**Background**

Many people who have had a stroke cannot open or close one hand by themselves, and need to exercise it daily at home. A consumer health brand wants a pneumatic finger rehabilitation glove set, made under contract. It comprises a powered glove for the weak right hand, a table-top pump unit joined to it by a hose, and a sensing glove for the healthy left hand. The wearer is seated and has one good hand to set it up.

**Goals**

- Move each digit from straight to a fist: fingertips turn at least 170°, the little finger's 135°, the thumb's 105°.
- At the top level, close each digit with 0.15 N m when straight and 0.08 N m in the fist. Open it with 0.06 N m.
- Close the whole hand within 10 s. Offer nine levels.
- Let the wearer leave out any digit.
- Mirror mode: closing the healthy hand closes the weak one.
- Hold a 0.1 kg training ball.
- Warm the back of the hand.
- Run one hour on a charge.

**Constraints**

- 20,000 sets a year.
- One size, for hands 160 to 190 mm long and 70 to 90 mm wide.
- Powered glove under 200 g, and no more than 30 mm high over the back of the open hand. Whole set under 900 g.
- Pump unit within 160 × 160 × 100 mm with its plugs in. The hand works up to 0.6 m away.
- Surfaces on the skin stay below 43 °C, the IEC 60601-1 limit for long contact.
- Switching off or losing power frees the hand.
- Charges from 5 V USB-C, and does not drive the hand meanwhile.
- Withstands a 20 N tug on the hose or a closure, a 100 N grip on the sensing glove, and a fall from a 0.75 m table.
- Used indoors.
- The maker is a contract manufacturer with plastics, metal, textile and electronics departments, and the usual suppliers of components and toolmaking.

## Design

## What a finger asks of the air

The hard case is a straight finger at the top level: 0.15 N m to close it. If air pushes along a line 11 mm above a strap on the finger's back, that takes 0.15 / 0.011 = 14 N. Opening takes 0.06 / 0.011 = 5.5 N of pull, so the same actuator must work under vacuum. A tip that turns 190° needs 3.3 rad × 11.1 mm = 37 mm of lengthening.

| Actuator on the finger | At the brief's limits | Verdict |
|---|---|---|
| Small air cylinder with links | 37 mm of stroke makes it at least 74 mm long when extended, about the whole back of a small hand; its links must line up with each joint | loses |
| Smooth elastomer tube | must stretch 7.4 mm in every 11 mm of free length, by two thirds | loses |
| Bellows tied to a strip that does not stretch | about 31 mm of wall lies folded in each 11 mm | chosen |

The bellows has 16 mm crests and 9.6 mm roots. Its mean diameter, at the middle of the wall, is (16 + 9.6) / 2 − 0.45 = 12.4 mm, or 120 mm². At 150 kPa it thrusts with 18 N, 11.1 mm above the strip's middle: 0.20 N m. At −60 kPa it pulls with 7.2 N: 0.08 N m, less the folds' own spring.

## Keeping a soft tube in line

A free bellows would buckle sideways. Folds therefore come in groups of four, 11 mm long, with a 6 mm cuff between groups. A collar over each cuff snaps into the strip. Long fingers have seven groups, and thumb and little finger five, which makes 26 collars and five tip caps.

The strip is the hinge and the tension member: 18 N over its 14 × 0.8 mm tail is 1.6 MPa. In a bent finger the vacuum draws the bellows toward the strip, so a rib under each cuff closes the collar's bed from below.

At the rear the neck is crimped on a separate nipple. A die cannot close round the ferrule inside the inlet block, so the crimp is made in the open and the nipple goes in afterwards. Its shoulder takes the thrust and an E-clip the vacuum. The block slides onto a T-rail on the strip. The rail's front end stops the thrust, and its flanges take the prying: 18 N × 9 mm / 10 mm = 16 N, or 1.1 MPa over 15 mm² in shear.

## Five digits on one hose

Separate control from the unit would need five 5 mm tubes, a bundle 13.5 mm across that drags on a weak wrist. One 4 × 6 mm hose to a manifold, with a hand-turned plug valve for each digit, is lighter and lets the wearer choose by touch. A plain plug valve would trap a shut digit's air, and without power leave that finger clenched. So each is a three-way valve: two 0.8 mm vents run from the plug's flanks, 57° either side of its passage, to the lever's hollow core, which is open above. When the lever is shut, one of them opens the digit to the room, and some 18 mL leaves through 0.5 mm² in about a second.

Seen from the plug's axis, the liner's port reaches 24° to each side of its middle, a vent 11° and the passage 20°. A vent thus opens at 57 − 24 − 11 = 22° of turn, and the supply closes only at 24 + 20 = 44°, so that a lever left halfway bleeds air but traps none. Beyond 57 + 24 + 11 = 92° it would trap air again; a post on the barrel stops the lever at 66° either way. Samples must show that without power the digit goes slack, from pressure and from vacuum, wherever its lever stands.

One pump serves pressure and vacuum, and two three-way solenoid valves reverse the flow. A third joins the glove to the pressure sensor under current, and to the room without it, so loss of power vents the line. The nine levels are pressures at which the pump stops.

Filling hand and hose takes about 150 mL of free air (85 mL at 2.5 bar absolute, less the 65 mL already there). A 4 L/min pump with a 160 kPa limit needs roughly 7 s if its flow falls evenly with pressure.

## Reading the healthy hand

Bend sensors on every finger would give positions that mirror mode does not need. One switch under a hinged palm plate, with a radio sender, tells open from closed and needs no cable. Ribs carry a hard grip past the switch: 100 N over about 40 mm² is 2.5 MPa.

## A wedge for the table

The panel slopes 20° toward the wearer. The pump and the 68 mm cell lie across the tray, with the cell behind, under the tall wall. The pump sits in foam under two clamps and meets end stops only in a fall. The hose plug is a quarter-turn bayonet for one hand.

The cell holds 1.8 Ah × 3.7 V = 6.7 Wh. The average load is 6 W: pump 4.1 at half time, valves 1.3, heating 0.4, boards 0.2. The power key has its own chip and cuts pump, valves and heater without the controller. That switch is also off while a charger is plugged in.

## Materials and what each process asks

| Pieces | Material | Process | What it asks of the shape |
|---|---|---|---|
| Bellows | copolyester, 40 Shore D | blow moulding | round folds, closed bulb, pinch-off across the bulb, where the tip cap backs it |
| Strips | TPU, 64 Shore D | injection moulding | windows under the lips, so that the hooks' seats draw |
| Collars, tip caps, inlet blocks, nipples | PA6 | injection moulding | springy legs; slides for cross holes |
| Valve bodies, levers, distributor, hose plug, air socket | acetal | injection moulding | parting along barbs or wings, cored bores; the levers' slanting vents are drilled in a jig |
| Housing, base, manifold, bezel, clamps, sender case | ABS | injection moulding | draft, even walls |
| Window | PC | injection moulding | gate hidden in the recess |
| Valve liners, stoppers | NBR | compression moulding | simple parting |
| Wrap, backs, straps, cuff, bindings | fabric | die cutting | flat blanks, 6 mm seam laps |
| Fingertip caps, thumb back, knuckle shells, pocket | stretch fabric | pressed over a form | only such undercuts as the cloth can stretch over |
| Label plate | PET | die cutting | flat |
| Foam sleeve, battery tape | foam | die cutting | flat |
| Three boards | FR4 | etched, reflowed | parts on standard pitches |

At 20,000 sets a year, moulds and cutting dies are justified throughout. Pump, solenoid valves, relief valve, cell, heating pad, tubes, ferrules, clips, connectors and screws are bought.

## Hose, lead and warmth

Hose and a four-core lead share one sleeve. A webbing tether under the manifold takes a tug past the air lines: 20 N on two spigots of 9.5 mm² each is 1 MPa. The heating pad is held at 40 °C by its thermistor, with a 42 °C thermostat and a thermal fuse behind that.

## Order of work and repair

1. Sew the cloth, with the strips tacked on while their seats are empty.
2. Stick in heating pad and lining. No needle follows.
3. Mount and close the manifold, then push on the finger valves, the dot on each lever toward the fingertips.
4. Crimp and leak-test each bellows, fit it in its block, slide that on the rail, and snap on the collars.
5. Apart from the glove, fill the tray, plumb it, close the housing, and set in the panel.
6. Push on the hose, sleeve it together with the lead, and slide the sender into the sensing glove's pocket.
7. Shut each lever in turn under pressure: one put in backward bleeds the hose.

Four screws under the feet open the unit. Its leads let the housing lift 90 mm before they are unplugged. The collars' square hooks are not meant to be undone at home.

## Check against the brief

| Target | Verdict |
|---|---|
| Tip travel 170 / 135 / 105° | to be tested; free folds give 5 × 38 = 190°, 4 × 38 = 152° and 4 × 30 = 120° |
| Closing, straight | met: 0.20 N m at 150 kPa, against 0.15 |
| Closing in the fist; opening | to be tested; estimates 0.1 and 0.07 N m |
| Close in 10 s | to be tested; about 7 s |
| Nine levels | to be set in the controller and tested |
| Leaving out a digit | met: the supply closes at 44°, and the lever turns to 66° |
| Mirror mode | to be tested, as open or closed only: the plate presses the switch 0.8 mm and it makes at 0.5, but the radio link isn't shown |
| 0.1 kg ball; fit on hands | to be tested |
| Setting up with one hand | not shown: only the weak hand could close the sensing glove's tab, so the glove must slip on with its tab shut |
| Warmth below 43 °C | to be tested; cut-off at 42 °C leaves 1 K, less than a thermostat's usual tolerance, so the drop through the lining must be worked out or the cut-off and the 40 °C setting lowered |
| One hour | to be tested; 6.7 / 6 = 1.1 h with a new cell, but 0.9 h once it has aged to 80%, so it needs an 18650 of at least 2.1 Ah |
| Glove 200 g, set 900 g | to be weighed; estimates 150 and 735 g |
| 30 mm over the hand | met: 24 mm at the valve levers |
| Unit with plugs | met with hose and lead plugged in: 142 × 144 × 81 mm; a charging plug may stand out 36 mm |
| 0.6 m reach | not surely met from unit to wrist: 0.73 m of hose leaves 0.13 m for its bends, and a hand that points at the unit needs nearly all of that; hose and lead must be longer |
| Hand freed without power | to be tested; the hose opens to the room, and a shut valve opens its digit there, with no lever position between that traps air (22° against 44°) |
| Charging from 5 V USB-C, no drive meanwhile | to be tested; the charger is to take 0.6 A and keep the drive's switch off, but its circuit isn't drawn yet |
| 20 N tug | to be tested; barbs and stitches decide, and the straps' 8 × 13 mm hook patches must grow: 0.19 MPa in shear is more than plain hook tape usually holds |
| 100 N grip; fall | to be tested |
| 20,000 a year | the processes chosen suit it; the hours to sew and fit 80 sets a working day are still to be worked out |

The weak spots are the levers' vents, which grease or lint could clog, and the bellows' wall. A clogged vent would trap a shut digit's air, so the vents need a wider bore or a screen before release. The wall's 0.45 mm in the folds depends on a well-programmed parison, and first samples must prove it.

design.py (build123d, millimetres) builds the pieces and their assembly, and ends with product, the parts list, where each made piece names the folder of its shop programs. Its other words: bodies: what moves as one, the first standing still; joins: how the copies of a body hold; joints: a tree, each at 0 in the pose drawn; holds_by: the pair that keeps a setting, or hand, or load; stops: copies that meet at the end of a range; followers: pushed along until they touch; cables: drawn only; order: each copy with the way it comes from, and how far; show: about six seconds of the product at work; stands: false if it is held, hung or bolted down; mounted: what a wall, door or bench holds; flexes: a piece that bends as the hinge; slings: cloth or cord fast to two bodies; limbs: a latch, tab or flap that bends as part of its piece; yearly: how many are made in a year; spec: the ratings, loads, sizes and flows of such a product; drives: what moves each axis; tools: tool points with their payload. Part 1 of 4:

FILE: design.py
"""Pneumatic finger rehabilitation glove set: powered glove, hose, pump unit and sensing glove."""

import math
from collections import namedtuple
from functools import cache

from build123d import *


BOTTOM = (Align.CENTER, Align.CENTER, Align.MIN)
TOP = (Align.CENTER, Align.CENTER, Align.MAX)
DRAFT = 1

# The gloves are worn upright. In each one's frame Y runs to the fingertips and Z out of the back of the hand.
HAND = Plane((-192, 230, 225), x_dir=(1, 0, 0), z_dir=(0, -1, 0)).location
SOUND_HAND = Plane((232, 230, 206), x_dir=(1, 0, 0), z_dir=(0, -1, 0)).location * Rot(0, 0, 11)

# Actuators: Y runs from the rear of the inlet block, Z from the face of the cloth.
PITCH, COLLAR_L, INLET_L, TIP_NOSE = 17, 6, 15, 4.5
AIR_Z = 11.5
LONG, SHORT = 7, 5  # groups of folds
CREST_D, CUFF_D, BULB_D, FOLDS, CREST_R, VALLEY_R = 16, 9.6, 12, 4, 0.85, 0.35
FOLD_PITCH = (PITCH - COLLAR_L) / FOLDS
FOLD_WALL, CUFF_WALL, WALL_BLEND = 0.45, 1, 1
BELLOWS_GRADE = "thermoplastic copolyester elastomer TPC-ET, 40 Shore D, for blow moulding"
SPIGOT_D, BEAD_D, BEAD_AT, SPIGOT_END, SPIGOT_BORE = 8, 8.5, 11.6, 14, 5.4
FERRULE_D, FERRULE_L, FERRULE_HOLE = 10.4, 6, 11.6
SHANK_D, SHANK_PLAY, SHOULDER_D, SHOULDER_T, SHOULDER_R = 4.4, 0.2, 11, 1, 0.4
CLIP_SLOT, BULKHEAD_W, BULKHEAD_T = 1, 9.6, 1.2
COLLAR_W, COLLAR_TOP, COLLAR_FACET, THROAT_W, CUFF_PLAY = 14.4, 19, 3.2, 8.9, 0.1
LEG_T, LEG_ROOT_Z, HOOK, HOOK_Z = 1.3, 7.1, 0.7, 2
TIP_RING, TIP_WALL = 3.5, 1.6
STRIP_W, TIP_SEAT_W, STRIP_T, SEAT_L, SEAT_H, SEAT_R, SEAT_PLAY = 18.4, 19.6, 0.8, 10, 3.4, 1, 0.1
FOLD_ROOM = 1  # between the tip cap's seat and the crest beside it
REST_W, REST_T, REST_TOP, TIP_REST_Y = 10, 2, 7.5, -1  # the rib under each cuff, between the collar's legs
TAIL_W, RAIL_W, RAIL_STEM, RAIL_FROM, RAIL_TO, RAIL_T, RAIL_PLAY, TOOTH_H, TOOTH_L = 14, 8, 5, 7, 13.4, 1.2, 0.1, 0.7, 3
INLET_W, INLET_TOP, INLET_WALL = 16, 19.5, 1.6
CLIP_AT, SHOULDER_AT = INLET_WALL + CLIP_SLOT / 2, INLET_WALL + CLIP_SLOT + BULKHEAD_T
NECK_FROM = SHOULDER_AT + SHOULDER_T

# Tubes and barbs; a tube would kink under a radius of 7.5.
TUBE_D, TUBE_BORE = 5, 3
HOSE_D, HOSE_BORE, LEAD_D = 6, 4, 2.4
SENSOR_TUBE, SENSOR_PORT_D, SENSOR_PORT_BORE = (4, 2.5), 3, 1
BARB_L, PASSAGE_D = 5, 1.5

# Cloth of the powered glove
WRAP_T, CLOTH_T, HOOK_T = 2, 1.5, 1.2
PATCH_W, PATCH_L, THREAD_D, STITCH_PITCH, STITCH_W, BINDING_W = 8, 13, 0.5, 1.9, 2.2, 3.2
LAP, JOGGLE_TURN, ZIGZAG_INSET = 6, 30, 3.5
TETHER_W, TETHER_T, TETHER_X, TETHER_END, TETHER_MARGIN = 12, 1, 6, 22, 8
PAD_BOOT_AT, PAD_BOOT_D, PAD_BOOT_H, PAD_BOOT_L = (-3.5, 15), 8, 3.4, 7
HAND_DEPTH, WRIST_Y = 33, 4
FINGER_W, THUMB_W, BACK_R, HEM_R, THUMB_FLANK, LONG_TIP, SHORT_TIP = 22, 24, 6, 5.5, 13, 31, 27
THUMB_LEAN, THUMB_ROLL, THUMB_PITCH = 35, 80, 22
LITTLE_LEAN, LITTLE_ROLL = -8, 6
BACK_W, BACK_SEAM_Y, WEB_Y = 20, 59, 110
STRAP_DEPTH = HAND_DEPTH + HOOK_T + WRAP_T + HOOK_T + CLOTH_T

# Finger valves: Y along the air, Z along the plug.
VALVE_PITCH, VALVE_Y = 15, -1.5
BARREL_D, BARREL_TOP, BARREL_FOOT, BARREL_FLOOR = 9, 6.2, -5.6, 1.1
PLUG_D, STEM_D, PLUG_PLAY, PLUG_NECK_Z = 4.4, 4, 0.2, 4.6
LINER_D, LINER_GRIP, LINER_BORE, LINER_L, LINER_KEY = 6.4, 0.08, 4, 5.8, (0.5, 1.4)
LINER_PORT, LINER_SEAT_Z = (1.8, 2.8), -3.5
LEVER_L, LEVER_ROOT_R, LEVER_TIP_R, LEVER_H, HUB_D = 25, 1.8, 1.2, 3.2, 9.2
CLIP_GROOVE_D, CLIP_T = 3.2, 0.6
VALVE_TURN = 66  # either way, until a wing meets the post on the barrel
VALVE_POST_X, VALVE_POST_D, VALVE_POST_FROM, VALVE_POST_TO = 6.2, 2, 3, 8.5
VENT_D, VENT_TURN, VENT_RISE = 0.8, 57, 3.5  # from the plug's flank up to its hollow core

# Manifold: its frame lies in the middle of the joint between base and lid.
BOX_W, BOX_L, BOX_FRONT_R, BOX_REAR_R, BOX_WALL, BOX_BELOW, BOX_ABOVE = 58, 27, 3, 7.5, 1.4, AIR_Z - TETHER_T, 4.6
BOX_AT = (1, -21, AIR_Z)
BOX_SCREWS = [(-VALVE_PITCH, 6.7), (VALVE_PITCH, 6.7)]
FRONT_PORTS = [(k - 1.5) * VALVE_PITCH for k in range(4)]
FRONT_HOLE = 5.7  # passes a link tube where the valve's barb swells it
GALLERY_D, GALLERY_L, GALLERY_BORE = 6, 52.6, 3.9
STOPPER_D, STOPPER_L, STOPPER_HEAD = 4.4, 2.1, 1
THUMB_PORT_X, HOSE_PORT_X, LEAD_X, GROMMET_D = -14, 17, 10.6, 4
SIDE_SOCKET_AT, SIDE_SOCKET_D, SIDE_SOCKET_L, SIDE_NOSE_D, SIDE_NUT_T = (-3.2, -5.6), 4.8, 11, 4, 1.2
PAD_PLUG_AT, PAD_SOCKET_SIZE, PAD_PLUG_SIZE = (-3.5, 2.5), (6.8, 9, 4.2), (5.4, 4, 3.2)
TETHER_SCREWS, TETHER_HOLE, TETHER_GRIP, TETHER_BOSS = [(TETHER_X, -5.5), (TETHER_X, 7.5)], 4, 0.8, 4.4
WASHER_D, WASHER_BORE, WASHER_T = 6, 2.7, 0.5
BEZEL_INSET, BEZEL_RIM, BEZEL_FLOOR, LABEL_T = 1, 1.3, 1, 0.5

# Sensing glove: its frame lies midway between back and palm.
SOUND_T, BINDING_T, SOUND_R, CUFF_TOP, STUB_TOP = 1.5, 1, 15, 72, 127
SOUND_LEFT, SOUND_RIGHT, SOUND_FLARE = -14.5, 18.5, 13  # where the back turns into the sides at the wrist, and how far the thumb's side leans
SOUND_SIDES = [(SOUND_RIGHT, -SOUND_FLARE), (SOUND_LEFT, 180)]
STUBS = [((-17, 11), (-23.5, 9.5)), ((-2.5, 11.6), (4.3, 11.2)), ((19.5, 11.4), (29.3, 10.9)), ((39, 11), (54, 10.5))]  # x and radius at root and rim
SOUND_THUMB_AT, SOUND_THUMB_LEAN, SOUND_THUMB_R = (63, 68), 48, 12
SLIT_X, SLIT_W = 15, 3.2
KEYHOLE, KEYHOLE_SIZE = Pos(SLIT_X, 50) * Rot(0, 0, 20), (15.5, 11)
TAB_END, TAB_R, TAB_TURN = [(-18, 4.3, 5), (-18, 34, 16)], 15, 70
POCKET_W, POCKET_L, POCKET_H, POCKET_MOUTH, POCKET_AT = 63, 32.5, 13, 1.5, (10, 80)

# The sender in the palm pocket
CASE_W, CASE_L, CASE_R, CASE_WALL, CASE_SEAM, CASE_H = 56, 28, 4, 1.2, 4, 9.8
SENDER_W, SENDER_L, SENDER_R, SENDER_T, SENDER_Z = 52, 24, 2.5, 1, 3
SENDER_SCREWS, COIN_AT, SWITCH_AT, SWITCH_H = [(2.5, -8.6), (2.5, 8.6)], (-13.4, 0), (18, 0), 3.4
TONGUE_ROOT, TONGUE_W, TONGUE_GAP, PLATE_FROM, PLATE_TO, PLATE_W, PLATE_RISE = -2, 9, 1, 6.4, 24.4, 20, 2
SWITCH_BODY_H, SWITCH_TRAVEL, SWITCH_GAP, KEY_TRAVEL = 2.2, 1.1, 0.2, 1
STOP_FROM, STOP_TO, STOP_Y, STOP_W, STOP_T = 11, 24, 4.3, 17, 1.2
TONGUE_SWING = math.degrees(KEY_TRAVEL / (SWITCH_AT[0] - TONGUE_ROOT))

# Pump unit: a wedge with its tall wall at -Y and its panel toward the wearer.
UNIT_W, UNIT_L, UNIT_REAR, UNIT_SLOPE = 124, 130, 86, 20
CORNER_R, CROWN_R, WALL = 16, 11, 2.5
FOOT_D, FOOT_H, SEAM_Z = 12, 2, 6
FLOOR_Z = FOOT_H + WALL
PANEL = Pos(0, -3, UNIT_REAR - (UNIT_L / 2 - 3) * math.tan(math.radians(UNIT_SLOPE))) * Rot(-UNIT_SLOPE, 0, 0)
WINDOW_W, WINDOW_L, WINDOW_T, WINDOW_R, WINDOW_BEVEL, LEDGE = 97, 84, 2, 2.5, 23, 3.5
KEYS, KEY_D, KEY_DISH = [(37, 19), (25.5, 30), (0, 31), (-25.5, 30), (-37, 19)], 14, 0.6
CASE_SCREWS = [(-50, -51, 64.5), (50, -51, 64.5), (-50, 51, 28), (50, 51, 28)]  # x, y and the height of the joint

# Inside the pump unit
BOARD_T, BOARD_W, BOARD_L, BOARD_R, BOARD_DROP = 1.6, 86, 73, 2, 8.4
BOARD_SCREWS = [(-38, -31), (38, -31), (-17, 18), (17, 18)]
DISPLAY_AT, DISPLAY_SIZE = (0, -22), (37.6, 19, 8)
SPRING_D, SPRING_WIRE, SPRING_TAIL, TAIL_HOLE = 8, 0.4, 3, 0.7
HEADERS = {"VH4": (15.8, 8.5, 10.9), "VH3": (11.8, 8.5, 10.9), "VH2": (7.9, 8.5, 10.9), "PH7": (15.9, 4.5, 6), "PH2": (5.9, 4.5, 6)}  # JST VH 3.96 and PH 2.0
MATED, PIN_PITCH, PIN_ROW, POWER_PIN_HOLE = {"VH": 16.5, "PH": 8.2}, {"VH": 3.96, "PH": 2}, 0.5, 1.7
CONTROL_HEADERS = {"link": ("VH4", 33.5, -22.5), "signal": ("PH7", -26.5, -32), "pump": ("VH2", 37, -12),
                   "suction": ("PH2", 37, -3), "pressure": ("PH2", 37, 2.8), "vent": ("PH2", 37, 8.6)}
PORT_HEADERS = {"link": ("VH4", 2, -28.2), "signal": ("PH7", 2, -20.4), "battery": ("VH3", 4, -37.9)}
PUMP_AT, PUMP_D, MOTOR_L, CRANKCASE_L, PUMP_HEAD_L, PUMP_PORT_Y = (-12, -14.5, 27), 36, 42, 22, 14, 8
MOTOR_TAGS = 10
FOAM_T, FOAM_SQUEEZE, FOAM_FROM, FOAM_TO, PUMP_FLOAT, END_STOP_Z = 3, 1, -48, 8, 1, 14
CLAMPS, CLAMP_W, CLAMP_T, CLAMP_TOE, CLAMP_Z, CLAMP_REACH = (-41, -5), 9, 2.4, 3.4, 18, 25.5  # the pump's centre of mass lies midway
SADDLES = (CLAMPS[0], sum(CLAMPS) / 2, CLAMPS[1], 5)
AIR_LEVEL, SOLENOID_X, SOLENOID_ROW, SOLENOID_PITCH = 15, 15, 33, 14.5
SOLENOID_W, SOLENOID_L, SOLENOID_HEAD, BAR_W, BAR_T, BAR_REACH = 13, 30, 10, 12, 2, 24
CELL_D, CELL_L, CELL_AT, TAPE_T, CELL_REACH = 18.4, 68, (0, -52.5, 14.5), 1, 37.2
SOCKET_AT, SOCKET_D, SOCKET_BORE, SOCKET_L, SOCKET_TEE, SOCKET_EAR = (-35, 60.1, AIR_LEVEL), 11, 8, 8.6, 12.6, (9.5, -4.8)
SOCKET_EAR_R, LUG_SPAN, LUG_T, NOSE_RING_AT, FLANGE_D = 2.8, 13, 2.4, 4.2, 14.6
CATCH_L, CATCH_T, CATCH_BACK, DETENT, DETENT_AT = 1.9, 1.6, 1.6, 0.45, 18
RELIEF_BODY, TEE_BODY = 9, 8
PORT_AT, PORT_W, PORT_L, PORT_R = (48, 0, 8.4), 22, 86, 1
PORT_SCREWS = [(-7, -39), (-7, 39)]
JACK_Y, JACK_Z, USB_Y, USB_Z, SENSOR_AT, SENSOR_H = 10, 2.5, -6, 1.6, (4, 36), 5  # on the port board
JACK_NOSE, JACK_PEGS, PEG_HOLE = 8.2, (4.775, -2.225), 1.5  # PJ-320D, from the middle of its pads
SMALL_PILOT, SMALL_HOLE, SMALL_BOSS, BOARD_HOLE = 1.75, 2.5, 4.6, 2.4  # for 2.2 tapping screws
LARGE_PILOT, LARGE_HOLE, LARGE_BOSS = 2.3, 3.3, 5.8  # for 2.9 tapping screws

SLEEVE = [((-175.3, 219, 175), 5), ((-185, 218, 142), 5.6), ((-192, 216, 110), 6.2), ((-197, 213, 71), 5.4),
          ((-194, 210, 40), 5.2), ((-179, 206, 17), 5.8), ((-153, 199, 7.6), 6.4),
          ((-120, 191, 6), 5.2), ((-68, 195, 5.8), 5), ((-8, 208, 5.8), 5), ((36, 215, 7.4), 6.4),
          ((65, 215, 9.8), 8.6), ((93, 198, 10), 8.8), ((109, 160, 10), 8.8),
          ((103, 121, 10.4), 9.2), ((85, 97, 9), 7.8), ((62, 89, 6.4), 5.2), ((30, 90, 6), 5)]
SLEEVE_T, HOSE_OFF, LEAD_OFF = 0.35, -1.3, 3.1


def sin(degrees):
    return math.sin(math.radians(degrees))


def cos(degrees):
    return math.cos(math.radians(degrees))


def spot(frame, x=0, y=0, z=0):
    return (frame * Pos(x, y, z)).position


def way(frame, x=0, y=0, z=0):
    return spot(frame, x, y, z) - frame.position


def plan(frame, x=0, y=0):
    return tuple(spot(frame, x, y))[:2]


# Cloth is cut flat, face up at z = 0, and takes its shape by rolls that turn it down. A roll's frame lies on its first line, with X across it.
Roll = namedtuple("Roll", "frame angle radius width")
Cloth = namedtuple("Cloth", "pattern thickness runs")


def run(start, heading, thickness, *legs):
    """Parallel rolls, each (angle, radius of the face, flat that follows); angle and radius are negative where a roll turns up."""
    frame, rolls = Pos(*start) * Rot(0, 0, heading), []
    for angle, radius, flat in legs:
        rolls.append(Roll(frame, angle, radius, math.radians(angle) * (radius - thickness / 2)))
        frame = frame * Pos(rolls[-1].width + flat, 0)
    return rolls


def past(rolls):
    """Where the flat cloth beyond these rolls comes to lie."""
    place = Location()
    for frame, angle, radius, width in rolls:
        place = place * frame * Pos(0, 0, -radius) * Rot(0, angle, 0) * Pos(-width, 0, radius) * frame.inverse()
    return place


def unrolled(rolls, x, y):
    """The point of the flat pattern that lies under (x, y) once it is past these rolls."""
    face = Plane(past(rolls))
    return tuple(face.to_local_coords(face.intersect(Axis((x, y, 0), (0, 0, 1)))))[:2]


def on_cloth(cloth, x, y):
    """Where a point of the flat pattern comes to lie, with Z out of the cloth's face."""
    for rolls in cloth.runs:
        for k, roll in list(enumerate(rolls))[::-1]:
            across = min(spot(roll.frame.inverse(), x, y).X, roll.width)
            if across > 0:
                return past([*rolls[:k], roll._replace(angle=roll.angle * across / roll.width, width=across)]) * Pos(x, y)
    return Pos(x, y)


def edge_of(rolls, *ys):
    """Points of an outline that crosses rolls: one at the first and one at the last line of each."""
    return [plan(roll.frame, x, y) for (roll, x), y in zip([(roll, x) for roll in rolls for x in (0, roll.width)], ys)]


def between(faces, frame, x0, x1, reach=400):
    strip = Face.make_rect(x1 - x0, 2 * reach).moved(frame * Pos((x0 + x1) / 2, 0))
    return [part for face in faces for common in face.intersect(strip) or () if isinstance(common, Face)
            for part in common.faces() if part.area > 0.01]


def curved(zone, roll, thickness):
    """A part of the pattern that lies in a roll, lofted round it from corner to corner."""
    zone = zone.moved(roll.frame.inverse())
    rim = [pair for edge in zone.edges() for points in [edge.positions([k / 200 for k in range(201)])] for pair in zip(points, points[1:])]
    corners = sorted(v.X for v in zone.vertices())
    for x0, x1 in [(a, b) for a, b in zip(corners, corners[1:]) if b - a > 0.01]:
        steps, sections = max(4, round(abs(roll.angle) * (x1 - x0) / roll.width / 12)), []
        for x in [x0 + (x1 - x0) * k / steps for k in range(steps + 1)]:
            near = min(max(x, x0 + 1e-4), x1 - 1e-4)
            ys = [a.Y + (b.Y - a.Y) * (near - a.X) / (b.X - a.X) for a, b in rim if min(a.X, b.X) <= near < max(a.X, b.X)]
            place = roll.frame * Pos(0, 0, -roll.radius) * Rot(0, roll.angle * x / roll.width, 0) * Pos(0, 0, roll.radius)
            sections.append(Wire.make_polygon([spot(place, 0, y, z) for y, z in ((min(ys), 0), (max(ys), 0), (max(ys), -thickness),
                                                                                 (min(ys), -thickness))]))
        yield Solid.make_loft(sections)


def draped(cloth):
    """The cloth's flats and rolls as one solid."""
    flat = lambda faces, place: [Solid.extrude(face, (0, 0, -cloth.thickness)).moved(place) for face in faces]
    middle, solids = cloth.pattern.faces(), []
    for rolls in cloth.runs:
        rest, middle = between(middle, rolls[0].frame, 0, 400), between(middle, rolls[0].frame, -400, 0)
        for k, roll in enumerate(rolls):
            if k:
                solids += flat(between(rest, roll.frame, -400, 0), past(rolls[:k]))
            solids += [arc.moved(past(rolls[:k])) for zone in between(rest, roll.frame, 0, roll.width) for arc in curved(zone, roll, cloth.thickness)]
            rest = between(rest, roll.frame, roll.width, 400)
        solids += flat(rest, past(rolls))
    first, *others = flat(middle, Location()) + solids
    with BuildPart() as part:
        add(first.fuse(*others, glue=True, tol=0.002) if others else first)
    return part.part


def rounded_outline(*corners):
    """A face through corners (x, y) or (x, y, radius)."""
    corners = [c for c, d in zip(corners, corners[1:] + corners[:1]) if math.dist(c[:2], d[:2]) > 0.001]
    with BuildSketch() as outline:
        with BuildLine():
            Polyline(*[c[:2] for c in corners], close=True)
        make_face()
        for x, y, radius in [c for c in corners if len(c) == 3]:
            fillet(outline.vertices().sort_by_distance((x, y, 0))[0], radius)
    return outline.sketch


@cache
def turned(*outline):
    """A solid of revolution about Z through (radius, z)."""
    with BuildPart() as part:
        with BuildSketch(Plane.XZ):
            with BuildLine():
                Polyline(*outline, close=True)
            make_face()
        revolve(axis=Axis.Z)
    return part.part


def post(d, height, draft=DRAFT):
    """A round post on z = 0 that narrows away from it; a negative height hangs down."""
    return turned((0, 0), (d / 2, 0), (d / 2 - abs(height) * sin(draft), height), (0, height))


def pilot(d, depth):
    """The cored hole for a tapping screw, from its mouth at z = 0."""
    return post(d, depth, 0.6)


def rod(d, z0, z1):
    return turned((0, z0), (d / 2, z0), (d / 2, z1), (0, z1))


def barb(bore=TUBE_BORE):
    """A hose barb on z = 0, for a tube of this bore."""
    r = bore / 2
    return turned((0, -1), (r + 0.2, -1), (r + 0.2, BARB_L / 2), (r + 0.4, BARB_L / 2), (r + 0.4, BARB_L / 2 + 0.3), (r + 0.18, BARB_L), (0, BARB_L))


def facing(origin, direction):
    return Plane(origin, z_dir=direction).location


def two_arcs(p, dp, q, dq):
    """From p to q with these headings: two arcs with equal tangents, or a line."""
    span = q - p
    if max(dp.get_angle(span), dq.get_angle(span)) < 0.01:
        return [Edge.make_line(p, q)]
    ahead = span.dot(dp + dq)
    tangent = span.dot(span) / (ahead + math.sqrt(ahead ** 2 + 2 * (1 - dp.dot(dq)) * span.dot(span)))
    first = Edge.make_tangent_arc(p, dp, (p + q + (dp - dq) * tangent) / 2)
    return [first, Edge.make_tangent_arc(first @ 1, first % 1, q)]


def bent_path(*marks):
    """A path from barb to barb. The first and last mark are (root of the barb, its direction); those between are (point, direction) on the way."""
    (a, da), *middle, (b, db) = [(Vector(p), Vector(d).normalized()) for p, d in marks]
    knots = [(a + da * BARB_L, da), *middle, (b + db * BARB_L, -db)]
    edges = [Edge.make_line(a, knots[0][0])]
    for (p, dp), (q, dq) in zip(knots, knots[1:]):
        edges += two_arcs(p, dp, q, dq)
    return Wire([*edges, Edge.make_line(knots[-1][0], b)])


def walled(outer, inner):
    """The wall between two long solids whose ends lie in the same planes."""
    ends = [Face(end.outer_wire(), [inner.faces().filter_by(GeomType.PLANE).sort_by_distance(end.center())[0].outer_wire()])
            for end in outer.faces().filter_by(GeomType.PLANE)]
    with BuildPart() as part:
        add(Solid(Shell([*ends, *[face for solid in (outer, inner) for face in solid.faces().filter_by(GeomType.PLANE, reverse=True)]])))
    return part.part


def tube(path, d=TUBE_D, bore=TUBE_BORE):
    return walled(*[Solid.sweep(Face(Wire.make_circle(size / 2, Plane(path @ 0, z_dir=path % 0))), path) for size in (d, bore)])

# ---------------------------------------------------------------- the hand that the glove is cut for

def seat(k):
    """How far the k-th collar stands from the rear of the inlet block."""
    return INLET_L + k * PITCH - COLLAR_L / 2


THUMB_R, THENAR_R, LITTLE_R, EDGE_R, HEEL_R, LITTLE_FLAT, THUMB_SET = 9, 8, 15, 6, 13, 11, 4
THUMB_FLAT = (HAND_DEPTH - THUMB_R * (1 - cos(THUMB_ROLL)) - THENAR_R * (1 + cos(THUMB_ROLL))) / sin(THUMB_ROLL)
EDGE_FLAT = HAND_DEPTH + HOOK_T + WRAP_T - LITTLE_R * (1 - cos(LITTLE_ROLL)) - LITTLE_FLAT * sin(LITTLE_ROLL) - EDGE_R * cos(LITTLE_ROLL) - HEEL_R
THUMB_SIDE = run((-23, 14.5), 180 + THUMB_LEAN, WRAP_T, (THUMB_ROLL, THUMB_R, THUMB_FLAT), (180 - THUMB_ROLL, THENAR_R, 0))
LITTLE_SIDE = run((24, 29), LITTLE_LEAN, WRAP_T, (LITTLE_ROLL, LITTLE_R, LITTLE_FLAT), (90 - LITTLE_ROLL, EDGE_R, EDGE_FLAT), (90, HEEL_R, 0))

# Each digit: where its actuator stands on the flat wrap, the rolls that lie before it, its groups of folds, and the length of its cap.
Digit = namedtuple("Digit", "flat rolls groups tip")
DIGITS = {
    "thumb": Digit(THUMB_SIDE[0].frame * Pos(THUMB_SIDE[0].width + THUMB_SET, 0) * Rot(0, 0, 180 + THUMB_PITCH), THUMB_SIDE[:1], SHORT, SHORT_TIP),
    "index": Digit(Pos(-27.5, 25) * Rot(0, 0, 6), [], LONG, SHORT_TIP),
    "middle": Digit(Pos(-11.5, 30) * Rot(0, 0, -1.5), [], LONG, LONG_TIP),
    "ring": Digit(Pos(6.5, 30) * Rot(0, 0, -6), [], LONG, SHORT_TIP),
    "little": Digit(LITTLE_SIDE[0].frame * Pos(LITTLE_SIDE[0].width + LITTLE_FLAT / 2, 0), LITTLE_SIDE[:1], SHORT, LONG_TIP),
}
FINGERS = list(DIGITS)[1:]
ROOT = {name: past(digit.rolls) * digit.flat for name, digit in DIGITS.items()}


def station(name, k):
    return ROOT[name] * Pos(0, seat(k))


def knuckle(name):
    """The number of a digit's middle collar."""
    return (DIGITS[name].groups + 1) // 2


def back_width(name):
    return THUMB_W if name == "thumb" else BACK_W


def tip_end(name):
    return seat(DIGITS[name].groups - 1) + DIGITS[name].tip


# ---------------------------------------------------------------- actuators

def folds_from(k):
    """Where the k-th group of folds begins."""
    return seat(k - 1) + COLLAR_L / 2


def bellows_outline(groups, inside=False, over=0):
    """Half of the outside or the inside of a bellows, along Y: a neck, groups of round folds with a cuff for each collar, and a closed bulb."""
    thin, thick = (FOLD_WALL, CUFF_WALL) if inside else (0, 0)
    root, cuff, valley, crest = CUFF_D / 2 - thin, CUFF_D / 2 - thick, VALLEY_R + thin, CREST_R - thin
    low, high = CUFF_D / 2 + VALLEY_R, CREST_D / 2 - CREST_R
    turn = math.degrees(math.atan2(high - low, FOLD_PITCH / 2) + math.asin((CREST_R + VALLEY_R) / math.hypot(high - low, FOLD_PITCH / 2)))
    start, ring = NECK_FROM - over, seat(groups) - COLLAR_L / 2 + TIP_RING + CUFF_PLAY + thick
    end = seat(groups) + COLLAR_L / 2 + TIP_NOSE - TIP_WALL - CUFF_PLAY - thick
    lead, edges = [(0, end), (0, start), (cuff, start)], []
    for first in map(folds_from, range(1, groups + 1)):
        with BuildLine() as folds:
            Polyline(*lead, (cuff, first - WALL_BLEND), (root, first))
            for y in [first + k * FOLD_PITCH for k in range(FOLDS)]:
                rise = CenterArc((low, y), valley, 180, -turn)
                top = CenterArc((high, y + FOLD_PITCH / 2), crest, -turn, 2 * turn)
                fall = CenterArc((low, y + FOLD_PITCH), valley, turn - 180, -turn)
                Line(rise @ 1, top @ 0)
                Line(top @ 1, fall @ 0)
        lead, edges = [(root, y + FOLD_PITCH), (cuff, y + FOLD_PITCH + WALL_BLEND)], edges + folds.edges()
    bulb = [(cuff, ring), (BULB_D / 2 - thick, ring), (BULB_D / 2 - thick, end)]
    with BuildSketch() as outline:
        with BuildLine():
            Polyline(*lead, *bulb, (0, end))
            add(edges)
        make_face()
        fillet([outline.vertices().sort_by_distance(corner)[0] for corner in (bulb[:1] if inside else bulb[1:])], 1.15 if inside else 1)
    return outline.sketch


def bellows(groups):
    """A digit's whole air tube, blown in one piece in a copolyester elastomer. At the full stroke its folds are strained 11% on the axis and
    under 17% on their outer side; the grade springs back from 25%. The blow pin sizes the neck's bore."""
    with BuildPart() as part:
        with BuildSketch():
            add(bellows_outline(groups))
            add(bellows_outline(groups, inside=True), mode=Mode.SUBTRACT)
        revolve(axis=Axis.Y)
    return part.part


def make_long_bellows():
    return bellows(LONG)


def make_short_bellows():
    return bellows(SHORT)


def make_ferrule():
    """As crimped in a radial die, before the inlet block goes on; it squeezes the neck by a quarter onto the spigot, between shoulder and bead."""
    bore, r = CUFF_D / 2 - 0.05, FERRULE_D / 2
    return turned((bore, 0), (r + 0.2, 0), (r + 0.2, 0.6), (r, 1.2), (r, FERRULE_L - 1.2), (r + 0.2, FERRULE_L - 0.6), (r + 0.2, FERRULE_L), (bore, FERRULE_L))


@cache
def nipple_bore():
    """The spigot's bore, which narrows to the passage in the shoulder."""
    r = SPIGOT_BORE / 2
    return turned((0, SHOULDER_AT), (PASSAGE_D / 2, SHOULDER_AT), (r - 0.15, NECK_FROM + 0.6), (r, SPIGOT_END), (0, SPIGOT_END))


@cache
def make_inlet_nipple():
    """Carries the air from its barb to the beaded spigot in the bellows' neck. Its shoulder stops neck and ferrule, and takes the air's thrust
    to the inlet block; an E-clip in its shank holds it there against the vacuum"""
    shank, r, groove = SHANK_D / 2, SPIGOT_D / 2, CLIP_T + 0.05
    with BuildPart() as part:
        with BuildSketch(Plane.XZ):
            add(rounded_outline((0, 0), (shank - 0.3, 0), (shank, 0.5), (shank, SHOULDER_AT, SHOULDER_R), (SHOULDER_D / 2, SHOULDER_AT),
                                (SHOULDER_D / 2, NECK_FROM), (r, NECK_FROM, SHOULDER_R), (r, BEAD_AT - 0.3), (BEAD_D / 2, BEAD_AT),
                                (BEAD_D / 2, BEAD_AT + 0.4), (r - 0.4, SPIGOT_END), (0, SPIGOT_END)))
        revolve(axis=Axis.Z)
        with BuildSketch(Plane.XY.offset(CLIP_AT)):
            Circle(SHANK_D)
            Circle(CLIP_GROOVE_D / 2, mode=Mode.SUBTRACT)
        extrude(amount=groove / 2, both=True, mode=Mode.SUBTRACT)
        with Locations(facing((0, 0, 0), (0, 0, -1))):
            add(barb())
        add([rod(PASSAGE_D, -BARB_L, SHOULDER_AT), nipple_bore()], mode=Mode.SUBTRACT)
    return part.part


def hook(x):
    """A square catch that stands out from the face at x, and the ramp below it"""
    return [(x, HOOK_Z), (x + HOOK, HOOK_Z), (x + HOOK, HOOK_Z - 0.25), (x - 0.1, STRIP_T)]


def both_sides(*half):
    return rounded_outline(*half, *[(-c[0], *c[1:]) for c in half[::-1]])


@cache
def collar_outline(hooks=True):
    """A flat top and two facets on sprung legs, whose hooks catch under the lips of a seat."""
    x = COLLAR_W / 2
    return both_sides((x - COLLAR_FACET, COLLAR_TOP, 1.2), (x, COLLAR_TOP - COLLAR_FACET, 1.2), *(hook(x) if hooks else [(x, HOOK_Z), hook(x)[-1]]))


@cache
def collar_throat():
    """The room between the legs, which leads the cuff through a narrower throat into its round bed"""
    legs = COLLAR_W / 2 - LEG_T
    with BuildSketch() as room:
        add(both_sides((THROAT_W / 2, AIR_Z), (THROAT_W / 2, LEG_ROOT_Z + 1.7), (legs, LEG_ROOT_Z), (legs, 0)))
        with Locations((0, AIR_Z)):
            Circle((CUFF_D + CUFF_PLAY) / 2)
    return room.sketch


ACROSS = Plane.XZ


@cache
def make_collar():
    """Clips over the cuff between two groups of folds, and ties it to the strip."""
    with BuildPart() as part:
        extrude(ACROSS * collar_outline(), COLLAR_L / 2, both=True)
        extrude(ACROSS * collar_throat(), COLLAR_L / 2, both=True, mode=Mode.SUBTRACT)
    return part.part


@cache
def tip_window():
    """The room for the bulb, open to both sides."""
    length = COLLAR_L + TIP_NOSE - TIP_RING - TIP_WALL
    with BuildPart() as part:
        with BuildSketch(Plane.YZ.offset(-COLLAR_W / 2 - 1)):
            with Locations((TIP_RING + (length - COLLAR_L) / 2, AIR_Z)):
                RectangleRounded(length, BULB_D + 2 * CUFF_PLAY, 0.6)
        extrude(amount=COLLAR_W + 2, taper=-0.5)
    return part.part


@cache
def tip_hollow():
    """The throat from the middle of the cap's collar to its front wall."""
    with BuildPart() as part:
        extrude(ACROSS * collar_throat(), COLLAR_L / 2 + TIP_NOSE - TIP_WALL, dir=(0, 1, 0), taper=0.6)
    return part.part


@cache
def make_tip_cap():
    """A collar with a cage round the bulb: its front wall takes the air's thrust, and its ring the pull of the vacuum."""
    with BuildPart() as part:
        extrude(ACROSS * collar_outline(), COLLAR_L / 2, both=True)
        extrude(ACROSS.offset(-COLLAR_L / 2) * collar_outline(hooks=False), TIP_NOSE, dir=(0, 1, 0), taper=DRAFT)
        extrude(ACROSS * collar_throat(), COLLAR_L / 2, mode=Mode.SUBTRACT)
        add([tip_hollow(), tip_window()], mode=Mode.SUBTRACT)
    return part.part


ALONG_AIR = facing((0, 0, AIR_Z), (0, 1, 0))
RAIL_UNDER = STRIP_T + RAIL_T + RAIL_PLAY
RAIL_SLIDE = RAIL_TO - RAIL_FROM + 0.3


def rail_section(play=0, stem=RAIL_STEM, foot=STRIP_T):
    """The T of the rail, or with play that of its slot."""
    neck = [(RAIL_W / 2 + play, RAIL_UNDER - play), (stem / 2 + play, RAIL_UNDER - play)] if stem < RAIL_W else []
    return ACROSS * both_sides((RAIL_W / 2 + play, RAIL_UNDER + RAIL_T + play), *neck, (stem / 2 + play, foot))


@cache
def rail_slot():
    """A keyhole in the block's floor, open behind: wide where the rail enters from below, and with rigid lips in front."""
    with BuildPart() as part:
        extrude(Pos(0, RAIL_TO) * rail_section(RAIL_PLAY, foot=0), RAIL_TO, dir=(0, -1, 0), taper=-0.6)
        extrude(Pos(0, RAIL_FROM) * rail_section(3 * RAIL_PLAY, RAIL_W, foot=-0.2), RAIL_FROM, dir=(0, -1, 0), taper=-0.6)
    return part.part


@cache
def neck_room():
    """The hole that nipple and crimped ferrule pass in the front wall, and that of the shank in bulkhead and rear wall."""
    r, hole, front = FERRULE_HOLE / 2, (SHANK_D + SHANK_PLAY) / 2, INLET_L - INLET_WALL - 1
    return ALONG_AIR * turned((0, 0), (hole, 0), (hole, SHOULDER_AT - 0.3), (hole + 0.3, SHOULDER_AT), (hole + 0.6, front), (r, front),
                              (r, INLET_L - 0.4), (r + 0.4, INLET_L), (0, INLET_L))


@cache
def make_inlet_block():
    """A frame round the neck of the actuator. The nipple's shank lies in its rear wall and in a bulkhead, with the E-clip between the two,
    and the strip's rail in a slot below."""
    height, tunnel = INLET_TOP - STRIP_T, RAIL_UNDER + RAIL_T + INLET_WALL
    with BuildPart() as part:
        with BuildSketch(Plane.YZ):
            with Locations((INLET_L / 2, STRIP_T + height / 2)):
                RectangleRounded(INLET_L, height, 1.8)
        extrude(amount=INLET_W / 2, both=True, taper=0.6)
        with BuildSketch(Plane.YZ):
            with Locations((INLET_L / 2, STRIP_T + height / 2)):
                RectangleRounded(INLET_L - 2 * INLET_WALL, height - 2 * INLET_WALL, 1)
        extrude(amount=INLET_W / 2, both=True, taper=-1, mode=Mode.SUBTRACT)
        with BuildSketch(Plane.YZ):
            with Locations((INLET_L / 2, tunnel)):
                Rectangle(INLET_L - INLET_WALL, tunnel - STRIP_T - INLET_WALL / 2, align=(Align.CENTER, Align.MAX))
        extrude(amount=RAIL_W / 2 + INLET_WALL, both=True, taper=0.6)
        with BuildSketch(Plane.YZ):  # a square toe, which the strip's tooth bears on
            with Locations((INLET_L, STRIP_T)):
                Rectangle(INLET_WALL + 0.4, INLET_WALL + 0.4, align=(Align.MAX, Align.MIN))
        extrude(amount=RAIL_STEM / 2, both=True, taper=0.6)
        with BuildSketch(Plane.YZ):  # the bulkhead, from floor to roof
            with Locations((SHOULDER_AT, AIR_Z)):
                Rectangle(BULKHEAD_T, 2 * (INLET_TOP - AIR_Z) - INLET_WALL, align=(Align.MAX, Align.CENTER))
        extrude(amount=BULKHEAD_W / 2, both=True, taper=0.6)
        add([neck_room(), rail_slot()], mode=Mode.SUBTRACT)
    return part.part


def hook_window(half, width):
    """The room under a seat's lip, which is open through the strip; the lip's edge lies `half` from the middle."""
    x, top = half + SEAT_PLAY, HOOK_Z + 0.05
    with BuildPart() as part:
        with BuildSketch(ACROSS):
            Polygon((x - 0.2, 0), (x + HOOK + 0.25, 0), (x + HOOK + 0.2, top), (x, top), align=None)
        extrude(amount=width / 2 + SEAT_PLAY, both=True)
    return part.part


def under_lips(groups):
    """The rooms of a strip that open downward."""
    return [Pos(0, seat(k)) * Rot(0, 0, angle) * hook_window(COLLAR_W / 2, COLLAR_L) for k in range(1, groups + 1) for angle in (0, 180)]


def rail_core():
    with BuildPart() as part:
        with BuildSketch():
            with Locations((0, (RAIL_FROM + RAIL_TO) / 2)):
                Rectangle(RAIL_STEM - 2 * RAIL_T, RAIL_TO - RAIL_FROM - 2 * RAIL_T)
        extrude(amount=RAIL_UNDER, taper=DRAFT)
    return part.part


@cache
def cuff_rest():
    """Closes a collar's bed from below. It presses the cuff home as the collar snaps in, and bears it when the vacuum draws the bellows
    of a bent finger toward the strip"""
    with BuildPart() as part:
        with BuildSketch(Plane.XY.offset(STRIP_T)):
            RectangleRounded(REST_W, REST_T, 0.5)
        extrude(amount=REST_TOP - STRIP_T, taper=0.6)
        with Locations(ALONG_AIR):
            Cylinder((CUFF_D + CUFF_PLAY) / 2, 2 * REST_T, mode=Mode.SUBTRACT)
    return part.part


def strip_seat(width, nose=0):
    """The two cheeks that hold a collar's hooks, or with a nose the closed seat of the tip cap; swollen folds chafe on neither.
    The strip's pull acts between the cheeks, and so leans them onto the collar's legs."""
    with BuildPart() as part:
        with BuildSketch(Plane.XY.offset(STRIP_T)):
            with Locations((0, nose / 2)):
                RectangleRounded(width, SEAT_L + nose, SEAT_R)
        extrude(amount=SEAT_H - STRIP_T, taper=0.6)
        with Locations((0, nose / 2, STRIP_T)):
            Box(COLLAR_W + 2 * SEAT_PLAY, COLLAR_L + nose + 2 * SEAT_PLAY if nose else SEAT_L, SEAT_H, align=BOTTOM, mode=Mode.SUBTRACT)
        with Locations(ALONG_AIR):
            Cylinder(CREST_D / 2 + FOLD_ROOM, SEAT_L + 1, mode=Mode.SUBTRACT)
        with Locations((0, TIP_REST_Y if nose else 0)):
            add(cuff_rest())
    return part.part


def anchor_strip(groups):
    """One moulding in 64 Shore D from inlet to tip, of full width wherever it bends. It is tacked to the cloth between its seats, and its tail
    is box-stitched to the wrap round the rail. The air's thrust drives the inlet block home on that rail, whose flanges take the prying
    in 15 mm2 of shear; a tooth springs up in front of the block and holds it against the vacuum."""
    shoulder = seat(1) - SEAT_L / 2
    with BuildPart() as part:
        with BuildSketch():
            add(both_sides((TAIL_W / 2, 0, 2), (TAIL_W / 2, shoulder, 1), (STRIP_W / 2, shoulder, SEAT_R), (STRIP_W / 2, seat(groups))))
            with Locations((0, seat(groups) + TIP_NOSE / 2)):
                RectangleRounded(TIP_SEAT_W, SEAT_L + TIP_NOSE, SEAT_R)
        extrude(amount=STRIP_T)
        with Locations(*[(0, seat(k)) for k in range(1, groups)]):
            add(strip_seat(STRIP_W))
        with Locations((0, seat(groups))):
            add(strip_seat(TIP_SEAT_W, TIP_NOSE))
        extrude(Pos(0, RAIL_FROM) * rail_section(), RAIL_TO - RAIL_FROM, dir=(0, 1, 0))
        with BuildSketch(Plane.YZ):
            with Locations((INLET_L + RAIL_PLAY, STRIP_T)):
                Polygon((0, 0), (TOOTH_L, 0), (0.6, TOOTH_H), (0, TOOTH_H), align=None)
        extrude(amount=RAIL_STEM / 2 - RAIL_PLAY, both=True)
        add([*under_lips(groups), rail_core()], mode=Mode.SUBTRACT)
    return part.part


def make_long_strip():
    return anchor_strip(LONG)


def make_short_strip():
    return anchor_strip(SHORT)


# ---------------------------------------------------------------- cloth of the powered glove

def finger_edge(name, side, y):
    """The point on one edge of a finger's back that lies at this y of the hand."""
    flat = DIGITS[name].flat
    return plan(flat, side * BACK_W / 2, (y - spot(flat, side * BACK_W / 2).Y) / way(flat, 0, 1).Y)


def joggle(edge, way, drop):
    """Two rolls that step a seam allowance down under the cloth whose edge lies at y = edge; it runs on toward `way` along Y."""
    flat = (drop - 3 * CLOTH_T * (1 - cos(JOGGLE_TURN))) / sin(JOGGLE_TURN)
    start = edge - way * (3 * CLOTH_T * sin(JOGGLE_TURN) + flat * cos(JOGGLE_TURN))
    return run((0, start), 90 * way, CLOTH_T, (JOGGLE_TURN, 2 * CLOTH_T, flat), (-JOGGLE_TURN, -CLOTH_T, 0))


WRAP_TAB = [(-24, WRIST_Y - 2, 17), (-24, 46, 22)]  # the corners of its free end, as it lies on the palm
BACK_SEAM = [finger_edge("ring", 1, BACK_SEAM_Y), finger_edge("index", -1, BACK_SEAM_Y)]


@cache
def cut_wrist_wrap():
    """One band round the hand: its thumb end lies on the palm."""
    thumb_end = [unrolled(THUMB_SIDE, -30, 33), (*unrolled(THUMB_SIDE, -20, 45), 10), (*unrolled(THUMB_SIDE, 14, 48), 8),
                 (*unrolled(THUMB_SIDE, 14, WRIST_Y + 4), 8)]
    tab = [(*unrolled(LITTLE_SIDE, x, y), radius) for x, y, radius in ((6, WRIST_Y, 30), *WRAP_TAB, (4, 47, 30))]
    top = seat(1)
    with BuildSketch() as pattern:
        add(rounded_outline(
            *edge_of(LITTLE_SIDE, -23, -21.5, -15, -11, -11, -18), *tab, *edge_of(LITTLE_SIDE, top, top, top, top, top, top - 5)[::-1],
            *BACK_SEAM, plan(DIGITS["index"].flat, -BACK_W / 2, seat(2)), *edge_of(THUMB_SIDE[:1], -56, -51),
            *[plan(DIGITS["thumb"].flat, THUMB_W / 2 + 0.3, y) for y in (44, top)],
            *edge_of(THUMB_SIDE[1:], -(top - (THUMB_FLAT - THUMB_SET) * sin(THUMB_PITCH)) / cos(THUMB_PITCH), -20), *thumb_end,
            *edge_of(THUMB_SIDE, 11, 6, 4, 7)[::-1]))
        with Locations(PAD_BOOT_AT):
            Circle(GROMMET_D / 2, mode=Mode.SUBTRACT)
    return Cloth(pattern.sketch, WRAP_T, [LITTLE_SIDE, THUMB_SIDE])

def round_end(flat, length):
    return [(*plan(flat, side * BACK_W / 2, length), BACK_W / 2 - 0.1) for side in (1, -1)]


def cut_back_panel():
    """One blank for the knuckles, the three long fingers and the webs between them; its seam allowance is sewn under the wrap."""
    rolls, corners = joggle(BACK_SEAM_Y, -1, WRAP_T), []
    for name, neighbour in (("ring", "middle"), ("middle", "index"), ("index", None)):
        corners += round_end(DIGITS[name].flat, tip_end(name))
        if neighbour:
            web = [finger_edge(name, -1, WEB_Y), finger_edge(neighbour, 1, WEB_Y)]
            corners += [(*point, math.dist(*web) / 2 - 0.1) for point in web]
    lap = [(*unrolled(rolls, x, BACK_SEAM_Y - LAP), 1) for x, _ in BACK_SEAM]
    return Cloth(rounded_outline(lap[0], BACK_SEAM[0], *corners, BACK_SEAM[1], lap[1]), CLOTH_T, [rolls])


def cut_little_finger_back():
    """One blank from its seam allowance under the wrap to the fingertip."""
    rolls = joggle(seat(1), -1, WRAP_T)
    start = rolls[0].frame.position.Y
    return Cloth(rounded_outline(*[(*unrolled(rolls, x, seat(1) - LAP), 1) for x in (-LITTLE_FLAT / 2 - 1.5, LITTLE_FLAT / 2)], (BACK_W / 2, start),
                                 *round_end(Location(), tip_end("little")), (-BACK_W / 2, start)), CLOTH_T, [rolls])


HEATER_T = 0.3


def pad_outline(margin, rear=0):
    return rounded_outline((-12 - margin, 20 - margin - rear, 3), (12 + margin, 20 - margin - rear, 3), (16 + margin, 48 + margin, 3),
                           (-34 - margin, 48 + margin, 3))


def cut_pad_lining():
    """Bonded over the heating pad and the foot of its lead, and to the wrap round them, with no needle"""
    return Cloth(pad_outline(4, PAD_BOOT_D), BINDING_T, [])


def make_pad_boot():
    """Moulded on the pad's lead and buttoned through the wrap, so that the lead runs outside and a pull on it ends in the cloth"""
    r, stem = PAD_BOOT_D / 2, GROMMET_D / 2
    with BuildPart() as part:
        add(turned((0, -WRAP_T - 0.4), (r, -WRAP_T - 0.4), (r, -WRAP_T), (stem, -WRAP_T), (stem, 0), (r, 0), (r, 0.8), (r - 1.4, PAD_BOOT_H), (0, PAD_BOOT_H)))
        with Locations(PAD_BOOT_MOUTH):
            add(post(LEAD_D + 0.8, -PAD_BOOT_L, -2))
            Cylinder(LEAD_D / 2, PAD_BOOT_L, align=TOP, mode=Mode.SUBTRACT)
        add(rod(LEAD_D + 0.2, -WRAP_T - 0.4, PAD_BOOT_H - 0.6), mode=Mode.SUBTRACT)
    return part.part


PAD_BOOT_MOUTH = Pos(0, 0, PAD_BOOT_H / 2) * Rot(0, 0, 20) * Rot(60, 0, 0) * Pos(0, 0, PAD_BOOT_L)


CAP_RISE = BACK_R - CLOTH_T  # from a finger's axis to the underside of its back
BAND_RISE = math.degrees(math.asin(CAP_RISE / (FINGER_W / 2)))


def cap_band(width, slit, rise=0):
    """The lower part of a cap, rolled round the digit; the hollow in its upper edge is the slit at the joint."""
    rolls = run((0, 0), 0, CLOTH_T, (180 + 2 * rise, width / 2, 0))
    w = rolls[0].width
    with BuildSketch() as pattern:
        with BuildLine():
            Line((0, PITCH), (0, 0))
            Spline((0, 0), (w / 2, -1.5), (w, 0))
            Line((w, 0), (w, PITCH))
            Spline((w, PITCH), (w / 2, PITCH - slit), (0, PITCH), tangents=[(-1, 0), (-1, 0)])
        make_face()
    return Cloth(pattern.sketch, CLOTH_T, [rolls])


def cut_finger_band():
    return cap_band(FINGER_W, 4.5, BAND_RISE)


def cut_thumb_band():
    return cap_band(THUMB_W, 0)


THUMB_SEAM = seat(knuckle("thumb"))
THUMB_BACK_L = tip_end("thumb") - THUMB_SEAM


@cache
def cut_thumb_root():
    """The wrap's black run up the thumb, with a flank on the palm's side, and a seam allowance under the wrap and under the thumb's back."""
    rear, front = joggle(seat(1), -1, WRAP_T), joggle(THUMB_SEAM, 1, CLOTH_T)
    flank = run((HEM_R - THUMB_W / 2, 0), 180, CLOTH_T, (90, HEM_R, 0))
    start, end, fold = rear[0].frame.position.Y, front[0].frame.position.Y, HEM_R - THUMB_W / 2
    edge = fold - flank[0].width - THUMB_FLANK + HEM_R
    return Cloth(rounded_outline(
        *[(*unrolled(rear, x, seat(1) - LAP), 1) for x in (-2, THUMB_W / 2 - 1)], (THUMB_W / 2, start), (THUMB_W / 2, end),
        *[(*unrolled(front, x, THUMB_SEAM + LAP), 1) for x in (-fold, fold + 0.5)], (fold + 0.5, end), (edge, end, 4), (edge, start, 1),
        (fold + 0.5, start)), CLOTH_T, [rear, front, flank])


def tip_back_form(width, length, inset=0):
    """The back of the thumb from its seam at z = 0: flat under the strip, round at sides and end."""
    r = width / 2 - inset
    with BuildPart() as part:
        with BuildSketch():
            with BuildLine():
                rim = Polyline((r, length - width / 2), (r, 0), (-r, 0), (-r, length - width / 2))
                ThreePointArc(rim @ 0, (0, length - inset), rim @ 1)
            make_face()
        extrude(amount=BACK_R - inset)
        fillet(part.edges().group_by(Axis.Z)[-1].filter_by(lambda e: e.center().Y > 1), HEM_R - inset)
    return part.part


def cap_form(width, length, rise, inset=0):
    """The pad of a digit's tip, round in section and at its end, up to its seam at z = 0."""
    r, nose = width / 2 - inset, length - width / 2
    with BuildPart() as part:
        with BuildSketch(Plane.XY.offset(-rise)):
            with BuildLine():
                rim = Polyline((r, nose), (r, 0), (0, 0), (0, nose + r))
                RadiusArc(rim @ 1, rim @ 0, r)
            make_face()
        revolve(axis=Axis((0, 0, -rise), (0, 1, 0)))
        split(bisect_by=Plane.XY, keep=Keep.BOTTOM)
    return part.part


def formed(form, *sizes, thickness=CLOTH_T):
    """A skin of even thickness on a form."""
    with BuildPart() as part:
        add(form(*sizes))
        add(form(*sizes, inset=thickness), mode=Mode.SUBTRACT)
    return part.part


def make_thumb_back():
    return formed(tip_back_form, THUMB_W, THUMB_BACK_L)


def make_long_finger_cap():
    return formed(cap_form, FINGER_W, LONG_TIP, CAP_RISE)


def make_short_finger_cap():
    return formed(cap_form, FINGER_W, SHORT_TIP, CAP_RISE)


def make_thumb_cap():
    return formed(cap_form, THUMB_W, SHORT_TIP, 0)


def stitches(path):
    """A zigzag seam across the edge of two cloths, along a path in the plane of that edge; it stands out evenly on both sides of the path."""
    count = round(path.length / STITCH_PITCH)
    with BuildPart() as part:
        with BuildSketch():
            trace(path, line_width=THREAD_D / 2)
            with Locations(*path.positions([(k + 0.5) / count for k in range(count)])):
                Circle(THREAD_D)
        extrude(amount=STITCH_W / 2, both=True)
    return part.part


def digit_seam(name):
    """Round the edge of a digit's back, from the middle collar over band and cap and back again."""
    r, length = back_width(name) / 2, tip_end(name) - seat(knuckle(name))
    start, nose = PITCH / 2 if DIGITS[name].groups == LONG else 0, length - r
    return stitches(Wire([Edge.make_line((r, start), (r, nose)), Edge.make_three_point_arc((r, nose), (0, length), (-r, nose)),
                          Edge.make_line((-r, nose), (-r, start))]))


def zigzag(cloth, edge, first=0, share=1):
    """A zigzag seam on the face of a cloth, along a share of a line in its pattern."""
    count, sections = round(abs(share) * edge.length / STITCH_PITCH), []
    for k in range(count + 1):
        u = first + share * k / count
        u = u % 1 if edge.is_closed else u
        along = Plane(edge @ u, x_dir=edge % u, z_dir=(0, 0, 1)).location
        place = on_cloth(cloth, *plan(along, 0, (-1) ** k * STITCH_W / 2)) * Location((0, 0, 0), along.orientation)
        sections.append([spot(place, 0, y, z) for y, z in ((-THREAD_D, -0.1), (THREAD_D, -0.1), (0, THREAD_D / 2 + 0.1))])
    facets = [corners for a, b in zip(sections, sections[1:]) for i in range(3) for corners in ((a[i - 1], a[i], b[i]), (a[i - 1], b[i], b[i - 1]))]
    with BuildPart() as part:
        add(Solid(Shell([Face(Wire.make_polygon(corners)) for corners in (sections[0][::-1], *facets, sections[-1])])))
    return part.part


def hem(cloth, start, end):
    """A zigzag that follows a cloth's edge, the short way between the places nearest to two points of the pattern."""
    edge = cloth.pattern.face().outer_wire().offset_2d(-ZIGZAG_INSET)
    first, last = [edge.param_at_point(edge.closest_points(Vertex(*point, 0))[0]) for point in (start, end)]
    return zigzag(cloth, edge, first, (last - first + 0.5) % 1 - 0.5)


def make_pad_seam():
    """Down the middle of the web pad, from the thumb's web to the palm."""
    start, end = [plan(roll.frame, roll.width, y) for roll, y in zip(PAD_RUN, (-8.5, -21))]
    return zigzag(cut_web_pad(), Edge.make_line(start, end))


def make_wrist_seam():
    """The hem of the wrap's edge at the wrist, from the back round the thumb's side."""
    return hem(cut_wrist_wrap(), (-12, WRIST_Y), unrolled(THUMB_SIDE, -8, WRIST_Y))


def make_thumb_opening_seam():
    return hem(cut_wrist_wrap(), plan(DIGITS["thumb"].flat, -5, seat(1)), unrolled(THUMB_SIDE, 2, 48))


def make_knuckle_seam():
    """Through the wrap and the back panel's seam allowance."""
    return hem(cut_wrist_wrap(), *BACK_SEAM)


def make_thumb_root_seam():
    cloth = cut_thumb_root()
    box = cloth.pattern.bounding_box()
    return hem(cloth, (box.min.X, seat(1)), (box.min.X, THUMB_SEAM))


def make_patch_seam():
    """The box seam on the outside of a strap's end."""
    with BuildPart() as part:
        with BuildSketch():
            RectangleRounded(PATCH_W + THREAD_D, PATCH_L + THREAD_D, 1.5)
            RectangleRounded(PATCH_W - THREAD_D, PATCH_L - THREAD_D, 1.5 - THREAD_D, mode=Mode.SUBTRACT)
        extrude(amount=THREAD_D / 2 + 0.1, both=True)
    return part.part


def strap_run(start, heading, depth, radius, turn, ease, thickness=CLOTH_T):
    """Over a web of the hand, slanting down to the palm, and level again at this depth."""
    slant = (depth - radius * (1 - cos(turn)) - ease * (1 + cos(turn))) / sin(turn)
    return run(start, heading, thickness, (turn, radius, slant), (180 - turn, ease, 0))


WEB_AT, WEB_HEADING, WEB_R, WEB_TURN, WEB_EASE, PAD_T = (-51, 62), 112, 10, 140, 20, 2
STRAP_LIFT = HOOK_T + CLOTH_T
WIDE_RUN = strap_run(WEB_AT, WEB_HEADING, STRAP_DEPTH + STRAP_LIFT, WEB_R, WEB_TURN, WEB_EASE)
PAD_RUN = strap_run(WEB_AT, WEB_HEADING, STRAP_DEPTH + STRAP_LIFT + 2 * PAD_T, WEB_R + PAD_T, WEB_TURN, WEB_EASE + PAD_T, PAD_T)
NARROW_RUN = strap_run((25.2, 78), 83, STRAP_DEPTH + STRAP_LIFT + CLOTH_T, 11, 135, 18)
WIDE_END, NARROW_END = Pos(18, 21) * Rot(0, 0, 62), Pos(-15, 15) * Rot(0, 0, -34)
WIDE_ROOT, NARROW_ROOT = Pos(-40.5, 18) * Rot(0, 0, 12), Pos(17.5, 18) * Rot(0, 0, -5)


HOOK_PLACES = [Pos(0, 0, CLOTH_T + HOOK_T - STRAP_DEPTH) * WIDE_END * Pos(0, 2), Pos(0, 0, HOOK_T - STRAP_DEPTH) * NARROW_END * Pos(0, -2),
               Pos(0, 0, HOOK_T) * NARROW_ROOT * Pos(0, -3), Pos(-44.5, 56, HOOK_T) * Rot(0, 0, 12)]


def on_palm(rolls, frame, *corners):
    return [(*unrolled(rolls, *plan(frame, *c[:2])), *c[2:]) for c in corners]


def cut_wide_strap():
    """From the back of the wrist through the thumb's web and across the palm."""
    return Cloth(rounded_outline(
        (*plan(WIDE_ROOT, -5, -19), 4), (*plan(WIDE_ROOT, 7, -19), 5), (*plan(WIDE_ROOT, 5.5, 6), 20), *edge_of(WIDE_RUN, -8, -17, -27, -34),
        *on_palm(WIDE_RUN, WIDE_END, (-12, 22, 20), (-13, -10, 8), (-7, -16, 4), (7, -16, 4), (13, -10, 8), (12, 22, 20))[::-1],
        *edge_of(WIDE_RUN, 10, 1, -4, -7)[::-1], (*plan(WIDE_ROOT, -10, 2), 20)), CLOTH_T, [WIDE_RUN])


def cut_web_pad():
    """Padding sewn on the wide strap where it passes the thumb."""
    first, last = PAD_RUN[0].frame, PAD_RUN[1]
    return Cloth(rounded_outline(
        (*plan(first, -24, -5), 3), *edge_of(PAD_RUN, -9, -19, -29, -35), (*plan(last.frame, last.width + 3, -38), 1.5),
        (*plan(last.frame, last.width + 7, -19), 2),
        *edge_of(PAD_RUN, 14, 2, -3, -5)[::-1], (*plan(first, -24, 7.5), 3)), PAD_T, [PAD_RUN])


def cut_narrow_strap():
    """From the back of the wrist between ring and little finger, and across the wide strap."""
    return Cloth(rounded_outline(
        (*plan(NARROW_ROOT, -5, -12), 4), (*plan(NARROW_ROOT, 5, -12), 4), (*plan(NARROW_ROOT, 5, 5), 4),
        (*plan(NARROW_ROOT, 2.9, 10), 4), *edge_of(NARROW_RUN, -2.3, -2.3, -1, 3),
        *on_palm(NARROW_RUN, NARROW_END, (7, 22, 20), (10, -8, 8), (6, -15, 3), (-6, -15, 3), (-10, -8, 8), (-7, 22, 20)),
        *edge_of(NARROW_RUN, 2.3, 2.3, 11, 18)[::-1], (*plan(NARROW_ROOT, -2.4, 12), 4), (*plan(NARROW_ROOT, -5, 6), 4)), CLOTH_T, [NARROW_RUN])


def hook_patch(width, length, thickness=HOOK_T):
    with BuildSketch() as pattern:
        RectangleRounded(width, length, 1.5)
    return Cloth(pattern.sketch, thickness, [])


def cut_hook_patch():
    return hook_patch(PATCH_W, PATCH_L)


def cut_tab_hook_patch():
    return hook_patch(24, 26)


def bound_end(low, high):
    """The binding round the free end of a tab, which points to -X: two corners (x, y, radius), each with the point where its binding ends."""
    def outline(inset):
        (x0, y0, r0, end0), (x1, y1, r1, end1) = low, high
        return rounded_outline((end0[0], end0[1] + inset), (x0 + inset, y0 + inset, r0 - inset),
                               (x1 + inset, y1 - inset, r1 - inset), (end1[0], end1[1] - inset))

    with BuildSketch() as pattern:
        add(outline(0))
        add(outline(BINDING_W), mode=Mode.SUBTRACT)
    return Cloth(pattern.sketch, BINDING_T, [])
